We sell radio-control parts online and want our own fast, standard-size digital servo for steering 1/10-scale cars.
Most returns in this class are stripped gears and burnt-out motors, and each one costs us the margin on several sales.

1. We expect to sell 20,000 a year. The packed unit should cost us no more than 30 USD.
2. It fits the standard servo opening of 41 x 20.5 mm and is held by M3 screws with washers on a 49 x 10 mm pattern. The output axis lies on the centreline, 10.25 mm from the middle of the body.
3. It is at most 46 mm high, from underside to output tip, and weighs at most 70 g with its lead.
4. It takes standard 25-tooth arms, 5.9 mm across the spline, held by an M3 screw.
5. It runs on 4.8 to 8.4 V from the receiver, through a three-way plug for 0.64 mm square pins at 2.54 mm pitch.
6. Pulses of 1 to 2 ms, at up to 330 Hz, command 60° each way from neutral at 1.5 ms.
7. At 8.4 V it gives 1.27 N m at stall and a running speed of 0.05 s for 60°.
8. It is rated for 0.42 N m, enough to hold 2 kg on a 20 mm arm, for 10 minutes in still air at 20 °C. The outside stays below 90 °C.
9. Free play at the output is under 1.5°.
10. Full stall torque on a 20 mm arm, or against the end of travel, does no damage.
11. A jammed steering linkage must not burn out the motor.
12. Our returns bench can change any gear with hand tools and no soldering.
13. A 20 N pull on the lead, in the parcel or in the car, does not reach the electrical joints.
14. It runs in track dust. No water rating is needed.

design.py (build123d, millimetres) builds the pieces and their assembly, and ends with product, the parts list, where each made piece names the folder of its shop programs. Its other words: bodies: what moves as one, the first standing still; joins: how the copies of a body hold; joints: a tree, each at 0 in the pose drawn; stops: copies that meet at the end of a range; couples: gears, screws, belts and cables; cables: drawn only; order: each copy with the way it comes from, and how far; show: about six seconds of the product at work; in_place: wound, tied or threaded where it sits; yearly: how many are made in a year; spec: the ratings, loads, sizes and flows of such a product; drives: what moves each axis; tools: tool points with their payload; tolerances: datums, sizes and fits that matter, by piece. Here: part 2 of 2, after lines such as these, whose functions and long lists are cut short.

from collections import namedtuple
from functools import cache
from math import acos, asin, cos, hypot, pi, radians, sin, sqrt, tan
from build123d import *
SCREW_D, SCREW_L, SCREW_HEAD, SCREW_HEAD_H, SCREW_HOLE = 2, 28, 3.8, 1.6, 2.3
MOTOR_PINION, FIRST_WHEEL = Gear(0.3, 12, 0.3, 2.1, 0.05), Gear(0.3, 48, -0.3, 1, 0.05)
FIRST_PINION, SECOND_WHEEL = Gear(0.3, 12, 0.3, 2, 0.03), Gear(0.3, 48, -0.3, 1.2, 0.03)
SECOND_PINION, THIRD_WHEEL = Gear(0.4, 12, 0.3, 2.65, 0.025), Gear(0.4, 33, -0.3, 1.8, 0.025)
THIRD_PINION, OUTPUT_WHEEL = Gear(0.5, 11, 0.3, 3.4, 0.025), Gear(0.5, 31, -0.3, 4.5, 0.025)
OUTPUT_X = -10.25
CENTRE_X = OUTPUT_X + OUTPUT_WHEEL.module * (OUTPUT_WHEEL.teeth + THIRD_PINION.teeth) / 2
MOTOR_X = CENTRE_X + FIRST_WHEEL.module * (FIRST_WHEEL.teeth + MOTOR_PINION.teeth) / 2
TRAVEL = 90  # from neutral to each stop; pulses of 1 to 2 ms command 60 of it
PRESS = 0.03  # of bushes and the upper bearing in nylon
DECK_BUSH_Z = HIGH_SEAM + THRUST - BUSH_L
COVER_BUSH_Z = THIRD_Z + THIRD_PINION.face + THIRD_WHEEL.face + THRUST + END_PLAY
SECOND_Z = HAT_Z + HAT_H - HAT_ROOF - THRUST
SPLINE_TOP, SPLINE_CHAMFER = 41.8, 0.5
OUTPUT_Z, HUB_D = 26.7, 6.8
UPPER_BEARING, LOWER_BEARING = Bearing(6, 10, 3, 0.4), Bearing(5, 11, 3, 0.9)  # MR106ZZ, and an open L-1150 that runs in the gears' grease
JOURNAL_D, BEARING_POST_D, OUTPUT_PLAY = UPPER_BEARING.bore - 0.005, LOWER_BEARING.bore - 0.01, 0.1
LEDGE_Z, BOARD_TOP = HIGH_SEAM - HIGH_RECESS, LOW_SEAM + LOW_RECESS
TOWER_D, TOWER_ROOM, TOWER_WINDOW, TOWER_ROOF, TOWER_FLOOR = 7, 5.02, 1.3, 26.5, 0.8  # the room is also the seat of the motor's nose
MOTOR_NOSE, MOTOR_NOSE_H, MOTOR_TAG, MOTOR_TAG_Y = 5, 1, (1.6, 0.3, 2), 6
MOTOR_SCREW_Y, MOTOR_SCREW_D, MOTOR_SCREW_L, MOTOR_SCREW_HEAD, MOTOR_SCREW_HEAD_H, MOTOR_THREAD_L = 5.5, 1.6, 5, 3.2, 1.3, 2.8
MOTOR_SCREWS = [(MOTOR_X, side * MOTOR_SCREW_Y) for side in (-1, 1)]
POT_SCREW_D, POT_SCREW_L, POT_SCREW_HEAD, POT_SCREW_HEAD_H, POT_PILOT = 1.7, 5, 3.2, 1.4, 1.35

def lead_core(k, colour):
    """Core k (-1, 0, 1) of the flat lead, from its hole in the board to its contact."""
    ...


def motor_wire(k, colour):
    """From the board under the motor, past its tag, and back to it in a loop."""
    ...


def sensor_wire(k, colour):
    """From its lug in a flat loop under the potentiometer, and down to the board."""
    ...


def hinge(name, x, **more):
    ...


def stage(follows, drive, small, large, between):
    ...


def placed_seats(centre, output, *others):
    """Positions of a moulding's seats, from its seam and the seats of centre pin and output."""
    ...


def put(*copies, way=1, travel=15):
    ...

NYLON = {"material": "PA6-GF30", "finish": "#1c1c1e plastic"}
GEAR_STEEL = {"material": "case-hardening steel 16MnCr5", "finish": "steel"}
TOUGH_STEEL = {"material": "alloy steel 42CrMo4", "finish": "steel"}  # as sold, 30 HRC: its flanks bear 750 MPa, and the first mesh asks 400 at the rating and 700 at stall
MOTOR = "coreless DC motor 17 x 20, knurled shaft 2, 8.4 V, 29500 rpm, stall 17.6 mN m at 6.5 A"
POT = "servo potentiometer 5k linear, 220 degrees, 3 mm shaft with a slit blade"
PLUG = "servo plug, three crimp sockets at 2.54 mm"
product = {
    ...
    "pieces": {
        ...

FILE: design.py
        "Middle case": {"folder": "middle_case", "material": "aluminium 6063-T6", "finish": "#2f45d8 anodised aluminium"},
        "Bottom cover": {"folder": "bottom_cover", **NYLON},
        "Gear deck": {"folder": "gear_deck", **NYLON},
        "Output gear": {"folder": "output_gear", **GEAR_STEEL},
        "Third wheel": {"folder": "third_wheel", **GEAR_STEEL},
        "Third pinion": {"folder": "third_pinion", **GEAR_STEEL},
        "Second wheel": {"folder": "second_wheel", **GEAR_STEEL},
        "Second pinion": {"folder": "second_pinion", **GEAR_STEEL},
        "First wheel": {"folder": "first_wheel", **TOUGH_STEEL},
        "First pinion": {"folder": "first_pinion", **GEAR_STEEL},
        "Motor pinion": {"folder": "motor_pinion", **TOUGH_STEEL},
        "Pin bush": {"folder": "pin_bush", "material": "brass C360", "finish": "brass"},
        "Control board": {"folder": "control_board", "material": "FR4", "finish": "red plastic"},
        "Grommet": {"folder": "grommet", "material": "rubber NBR", "finish": "black rubber"},
        "Insulating pad": {"folder": "insulating_pad", "material": "foam", "finish": "black foam"},
        "Label": {"folder": "label", "material": "PET", "finish": "#8ccdf0 plastic"},
        "Motor": {"bought": MOTOR, "material": "steel", "finish": "nickel", "grams": 15.5,
                  "threads": [{"male": False, "d": MOTOR_SCREW_D, "pitch": 0.35, "from": [0, y, 0], "to": [0, y, -MOTOR_THREAD_L]} for _, y in MOTOR_SCREWS]},
        "Motor rotor": {"bought": MOTOR, "material": "copper winding on a steel shaft", "finish": "copper", "grams": 2.5},
        "Potentiometer": {"bought": POT, "material": "plastic", "finish": "black plastic", "grams": 1},
        "Potentiometer shaft": {"bought": POT, "material": "brass", "finish": "brass", "grams": 0.7},
        "Upper bearing inner ring": {"bought": "ball bearing MR106ZZ, 6 x 10 x 3", "material": "bearing steel", "finish": "steel", "grams": 0.2},
        "Upper bearing outer ring": {"bought": "ball bearing MR106ZZ, 6 x 10 x 3", "material": "bearing steel", "finish": "steel", "grams": 0.5},
        "Lower bearing inner ring": {"bought": "ball bearing NMB L-1150, open, 5 x 11 x 3, radial clearance 0.008 to 0.013", "material": "bearing steel", "finish": "steel", "grams": 0.35},
        "Lower bearing outer ring": {"bought": "ball bearing NMB L-1150, open, 5 x 11 x 3, radial clearance 0.008 to 0.013", "material": "bearing steel", "finish": "steel", "grams": 0.8},
        "Centre pin": {"bought": "hardened dowel pin 2 m6 x 14, steel, ISO 8734", "material": "hardened steel, 60 HRC", "finish": "ground steel", "grams": 0.35},
        "Second pin": {"bought": "hardened dowel pin 2 m6 x 8, steel, ISO 8734", "material": "hardened steel, 60 HRC", "finish": "ground steel", "grams": 0.2},
        "Motor screw": {"bought": f"ISO7045 M{MOTOR_SCREW_D}x{MOTOR_SCREW_L}"},
        "Case screw": {"bought": f"TAPPING {SCREW_D}x{SCREW_L}"},
        "Sensor screw": {"bought": f"TAPPING {POT_SCREW_D}x{POT_SCREW_L}"},
        "Plug housing": {"bought": PLUG, "material": "plastic", "finish": "#262628 plastic", "grams": 0.25},
        "Plug contact": {"bought": PLUG, "material": "brass", "finish": "gold", "grams": 0.08},
        "Twist tie": {"bought": "twist tie, plastic-coated wire", "material": "coated wire", "finish": "black plastic", "grams": 0.1},
    },
    "bodies": {
        "case": ["Middle case-1"],
        "output": ["Output gear-1", "Upper bearing inner ring-1", "Lower bearing outer ring-1", "Potentiometer shaft-1"],
        "third gear": ["Third wheel-1", "Third pinion-1"],
        "second gear": ["Second wheel-1", "Second pinion-1"],
        "first gear": ["First wheel-1", "First pinion-1"],
        "rotor": ["Motor rotor-1", "Motor pinion-1"],
    },
    "joins": [
        ["Motor pinion-1", "Motor rotor-1", "press"],
        *[[f"{n} pinion-1", f"{n} wheel-1", "press"] for n in ("First", "Second", "Third")],
        ["Lower bearing outer ring-1", "Output gear-1", "press"],
        ["Upper bearing outer ring-1", "Top cover-1", "press"],
        ["Pin bush-1", "Gear deck-1", "press"],
        ["Pin bush-2", "Top cover-1", "press"],
        ["Pin bush-3", "Top cover-1", "press"],
        ["Second pin-1", "Gear deck-1", "press"],  # both gear pins are also shut in between deck and cover
        ["Label-1", "Top cover-1", "glue"],  # label and pad are self-adhesive
        ["Insulating pad-1", "Bottom cover-1", "glue"],
    ],
    "joints": [
        hinge("output", OUTPUT_X, range=[-TRAVEL, TRAVEL]),
        hinge("third gear", CENTRE_X),
        hinge("second gear", MOTOR_X),
        hinge("first gear", CENTRE_X),
        hinge("rotor", MOTOR_X),
    ],
    "stops": [{"joint": "output", "at": end, "between": ["Output gear-1", "Top cover-1"]} for end in (-TRAVEL, TRAVEL)],
    "couples": [
        stage("third gear", "output", THIRD_PINION, OUTPUT_WHEEL, ["Third pinion-1", "Output gear-1"]),
        stage("second gear", "third gear", SECOND_PINION, THIRD_WHEEL, ["Second pinion-1", "Third wheel-1"]),
        stage("first gear", "second gear", FIRST_PINION, SECOND_WHEEL, ["First pinion-1", "Second wheel-1"]),
        stage("rotor", "first gear", MOTOR_PINION, FIRST_WHEEL, ["Motor pinion-1", "First wheel-1"]),
    ],
    # Rated, a third of stall: 1.6 A, and with the ripple 3.7 W in the winding. Held in still air, that warms the case to 80 C in 12 minutes.
    "drives": [{"joint": "output", "by": ["Motor-1", "Motor rotor-1"], "rated": 0.42, "peak": 1.27, "speed": 1200, "brake": False}],
    "tools": [{"on": "Output gear-1", "at": [OUTPUT_X, 0, SPLINE_TOP], "payload_kg": 2}],
    # Rails: VB, 4.8 to 8.4 V and 4.4 A at stall, from the receiver through the red and brown cores (22 AWG) to J1;
    #        3.3 V and 10 mA, from regulator U2, for controller U1 and the potentiometer.
    # Motor: H-bridge Q1 to Q4 (5 A, 20 A peak), through M1 and the two 24 AWG wires. U1 has a line to each switch, and chops at 50 kHz;
    #        between pulses, and to brake, both low sides are on. A high side can't be on together with its own low side.
    # Current: shunt R8, on U1's comparator, which ends each pulse at 5.3 A (4.9 A mean), also when the motor is reversed at full speed; its threshold is trimmed at the final test.
    # Heat: thermistor RT1 under the motor's cradle. By it and the current, U1 keeps the case under 80 C and the winding under 120 C, and cuts a blocked motor after 0.6 s.
    # Potentiometer: U1's analogue input, through RV1 and the three sensor wires; a lost wiper reads 0 V, and stops the motor.
    # Command: U1's timer input, through the orange core; U1 follows it only to 80 degrees, short of the stops. A servo has no holding brake, fan or stop button.
    "cables": [
        *[lead_core(k - 1, colour) for k, colour in enumerate(("#f59a1c plastic", "#d8261c plastic", "#4a2420 plastic"))],
        *[motor_wire(k, colour) for k, colour in enumerate(("red plastic", "black plastic"))],
        *[sensor_wire(k, colour) for k, colour in enumerate(("red plastic", "white plastic", "black plastic"))],
    ],
    "order": [
        {"put": ["Middle case-1"]},
        {"group": "deck", "steps": [
            {"put": ["Gear deck-1"]},
            put("Pin bush-1", "Second pin-1", travel=10),
            put("Potentiometer-1", "Potentiometer shaft-1", way=-1),
            put("Sensor screw-1", "Sensor screw-2", way=-1, travel=10),
            {"group": "first gear", "steps": [{"put": ["First wheel-1"]}, put("First pinion-1", travel=5)]},
            {"put": ["@first gear"], "from": [0, -1, 0], "travel": 20},
            put("Centre pin-1"),
            {"group": "motor", "steps": [{"put": ["Motor-1", "Motor rotor-1"]}, put("Motor pinion-1", travel=5)]},
            put("@motor", way=-1),
            put("Motor screw-1", "Motor screw-2"),  # with thread-locker
        ]},
        put("@deck", travel=25),  # with its five wires soldered on, which hang out at the case's lower end
        {"group": "second gear", "steps": [{"put": ["Second wheel-1"]}, put("Second pinion-1", travel=5)]},
        put("@second gear"),  # teeth and pins are greased as the gears go on
        {"group": "output", "steps": [
            {"put": ["Output gear-1"]},
            put("Lower bearing outer ring-1", "Lower bearing inner ring-1", way=-1, travel=5),
        ]},
        put("@output"),
        {"group": "third gear", "steps": [{"put": ["Third pinion-1"]}, put("Third wheel-1", travel=5)]},
        put("@third gear"),
        {"group": "top", "steps": [
            {"put": ["Top cover-1"]},
            put("Pin bush-2", "Pin bush-3", way=-1),
            put("Upper bearing outer ring-1", "Upper bearing inner ring-1", way=-1),
        ]},
        put("@top", travel=20),
        # The lead is threaded through the grommet. All eight wires are soldered to the board outside the case, and fold in with it.
        put("Grommet-1", way=-1, travel=8),
        put("Control board-1", way=-1, travel=8),
        {"group": "bottom", "steps": [{"put": ["Bottom cover-1"]}, put("Insulating pad-1", travel=8)]},
        put("@bottom", way=-1, travel=8),
        put(*[f"Case screw-{k}" for k in (1, 2, 3, 4)], way=-1, travel=32),
        put("Label-1", travel=5),
        put("Plug housing-1", "Plug contact-1", "Plug contact-2", "Plug contact-3", travel=10),
        {"put": ["Twist tie-1"], "in_place": "tied"},
    ],
    "show": [
        {"move": {"output": 60}, "seconds": 0.8},
        {"move": {"output": -60}, "seconds": 1.2},
        {"move": {"output": TRAVEL}, "seconds": 1.4},
        {"move": {"output": -TRAVEL}, "seconds": 1.6},
        {"move": {"output": 0}, "seconds": 1},
    ],
    # The seats of the three axes set the gears' centres and backlash; the moulds' core pins are corrected from first shots.
    "tolerances": {
        "Gear deck": placed_seats([CENTRE_X, 0, DECK_BUSH_Z + 1], [OUTPUT_X + BEARING_POST_D / 2, 0, OUTPUT_Z + 1], [MOTOR_X, 0, SECOND_Z - 1],
                                  [MOTOR_X + TOWER_ROOM / 2, 0, LEDGE_Z + MOTOR_NOSE_H / 2]),
        "Top cover": placed_seats([CENTRE_X, 0, COVER_BUSH_Z + 1], [OUTPUT_X + (UPPER_BEARING.outside - PRESS) / 2, 0, COVER_BUSH_Z + 1], [MOTOR_X, 0, COVER_BUSH_Z + 1]),
    },
    "spec": {
        "grams": 58,
        "volts": 8.4,
        "mates": [["Output gear-1", "M3"]],
        "loads": [{"joint": "output", "newton_metres": 1.27}],
    },
}
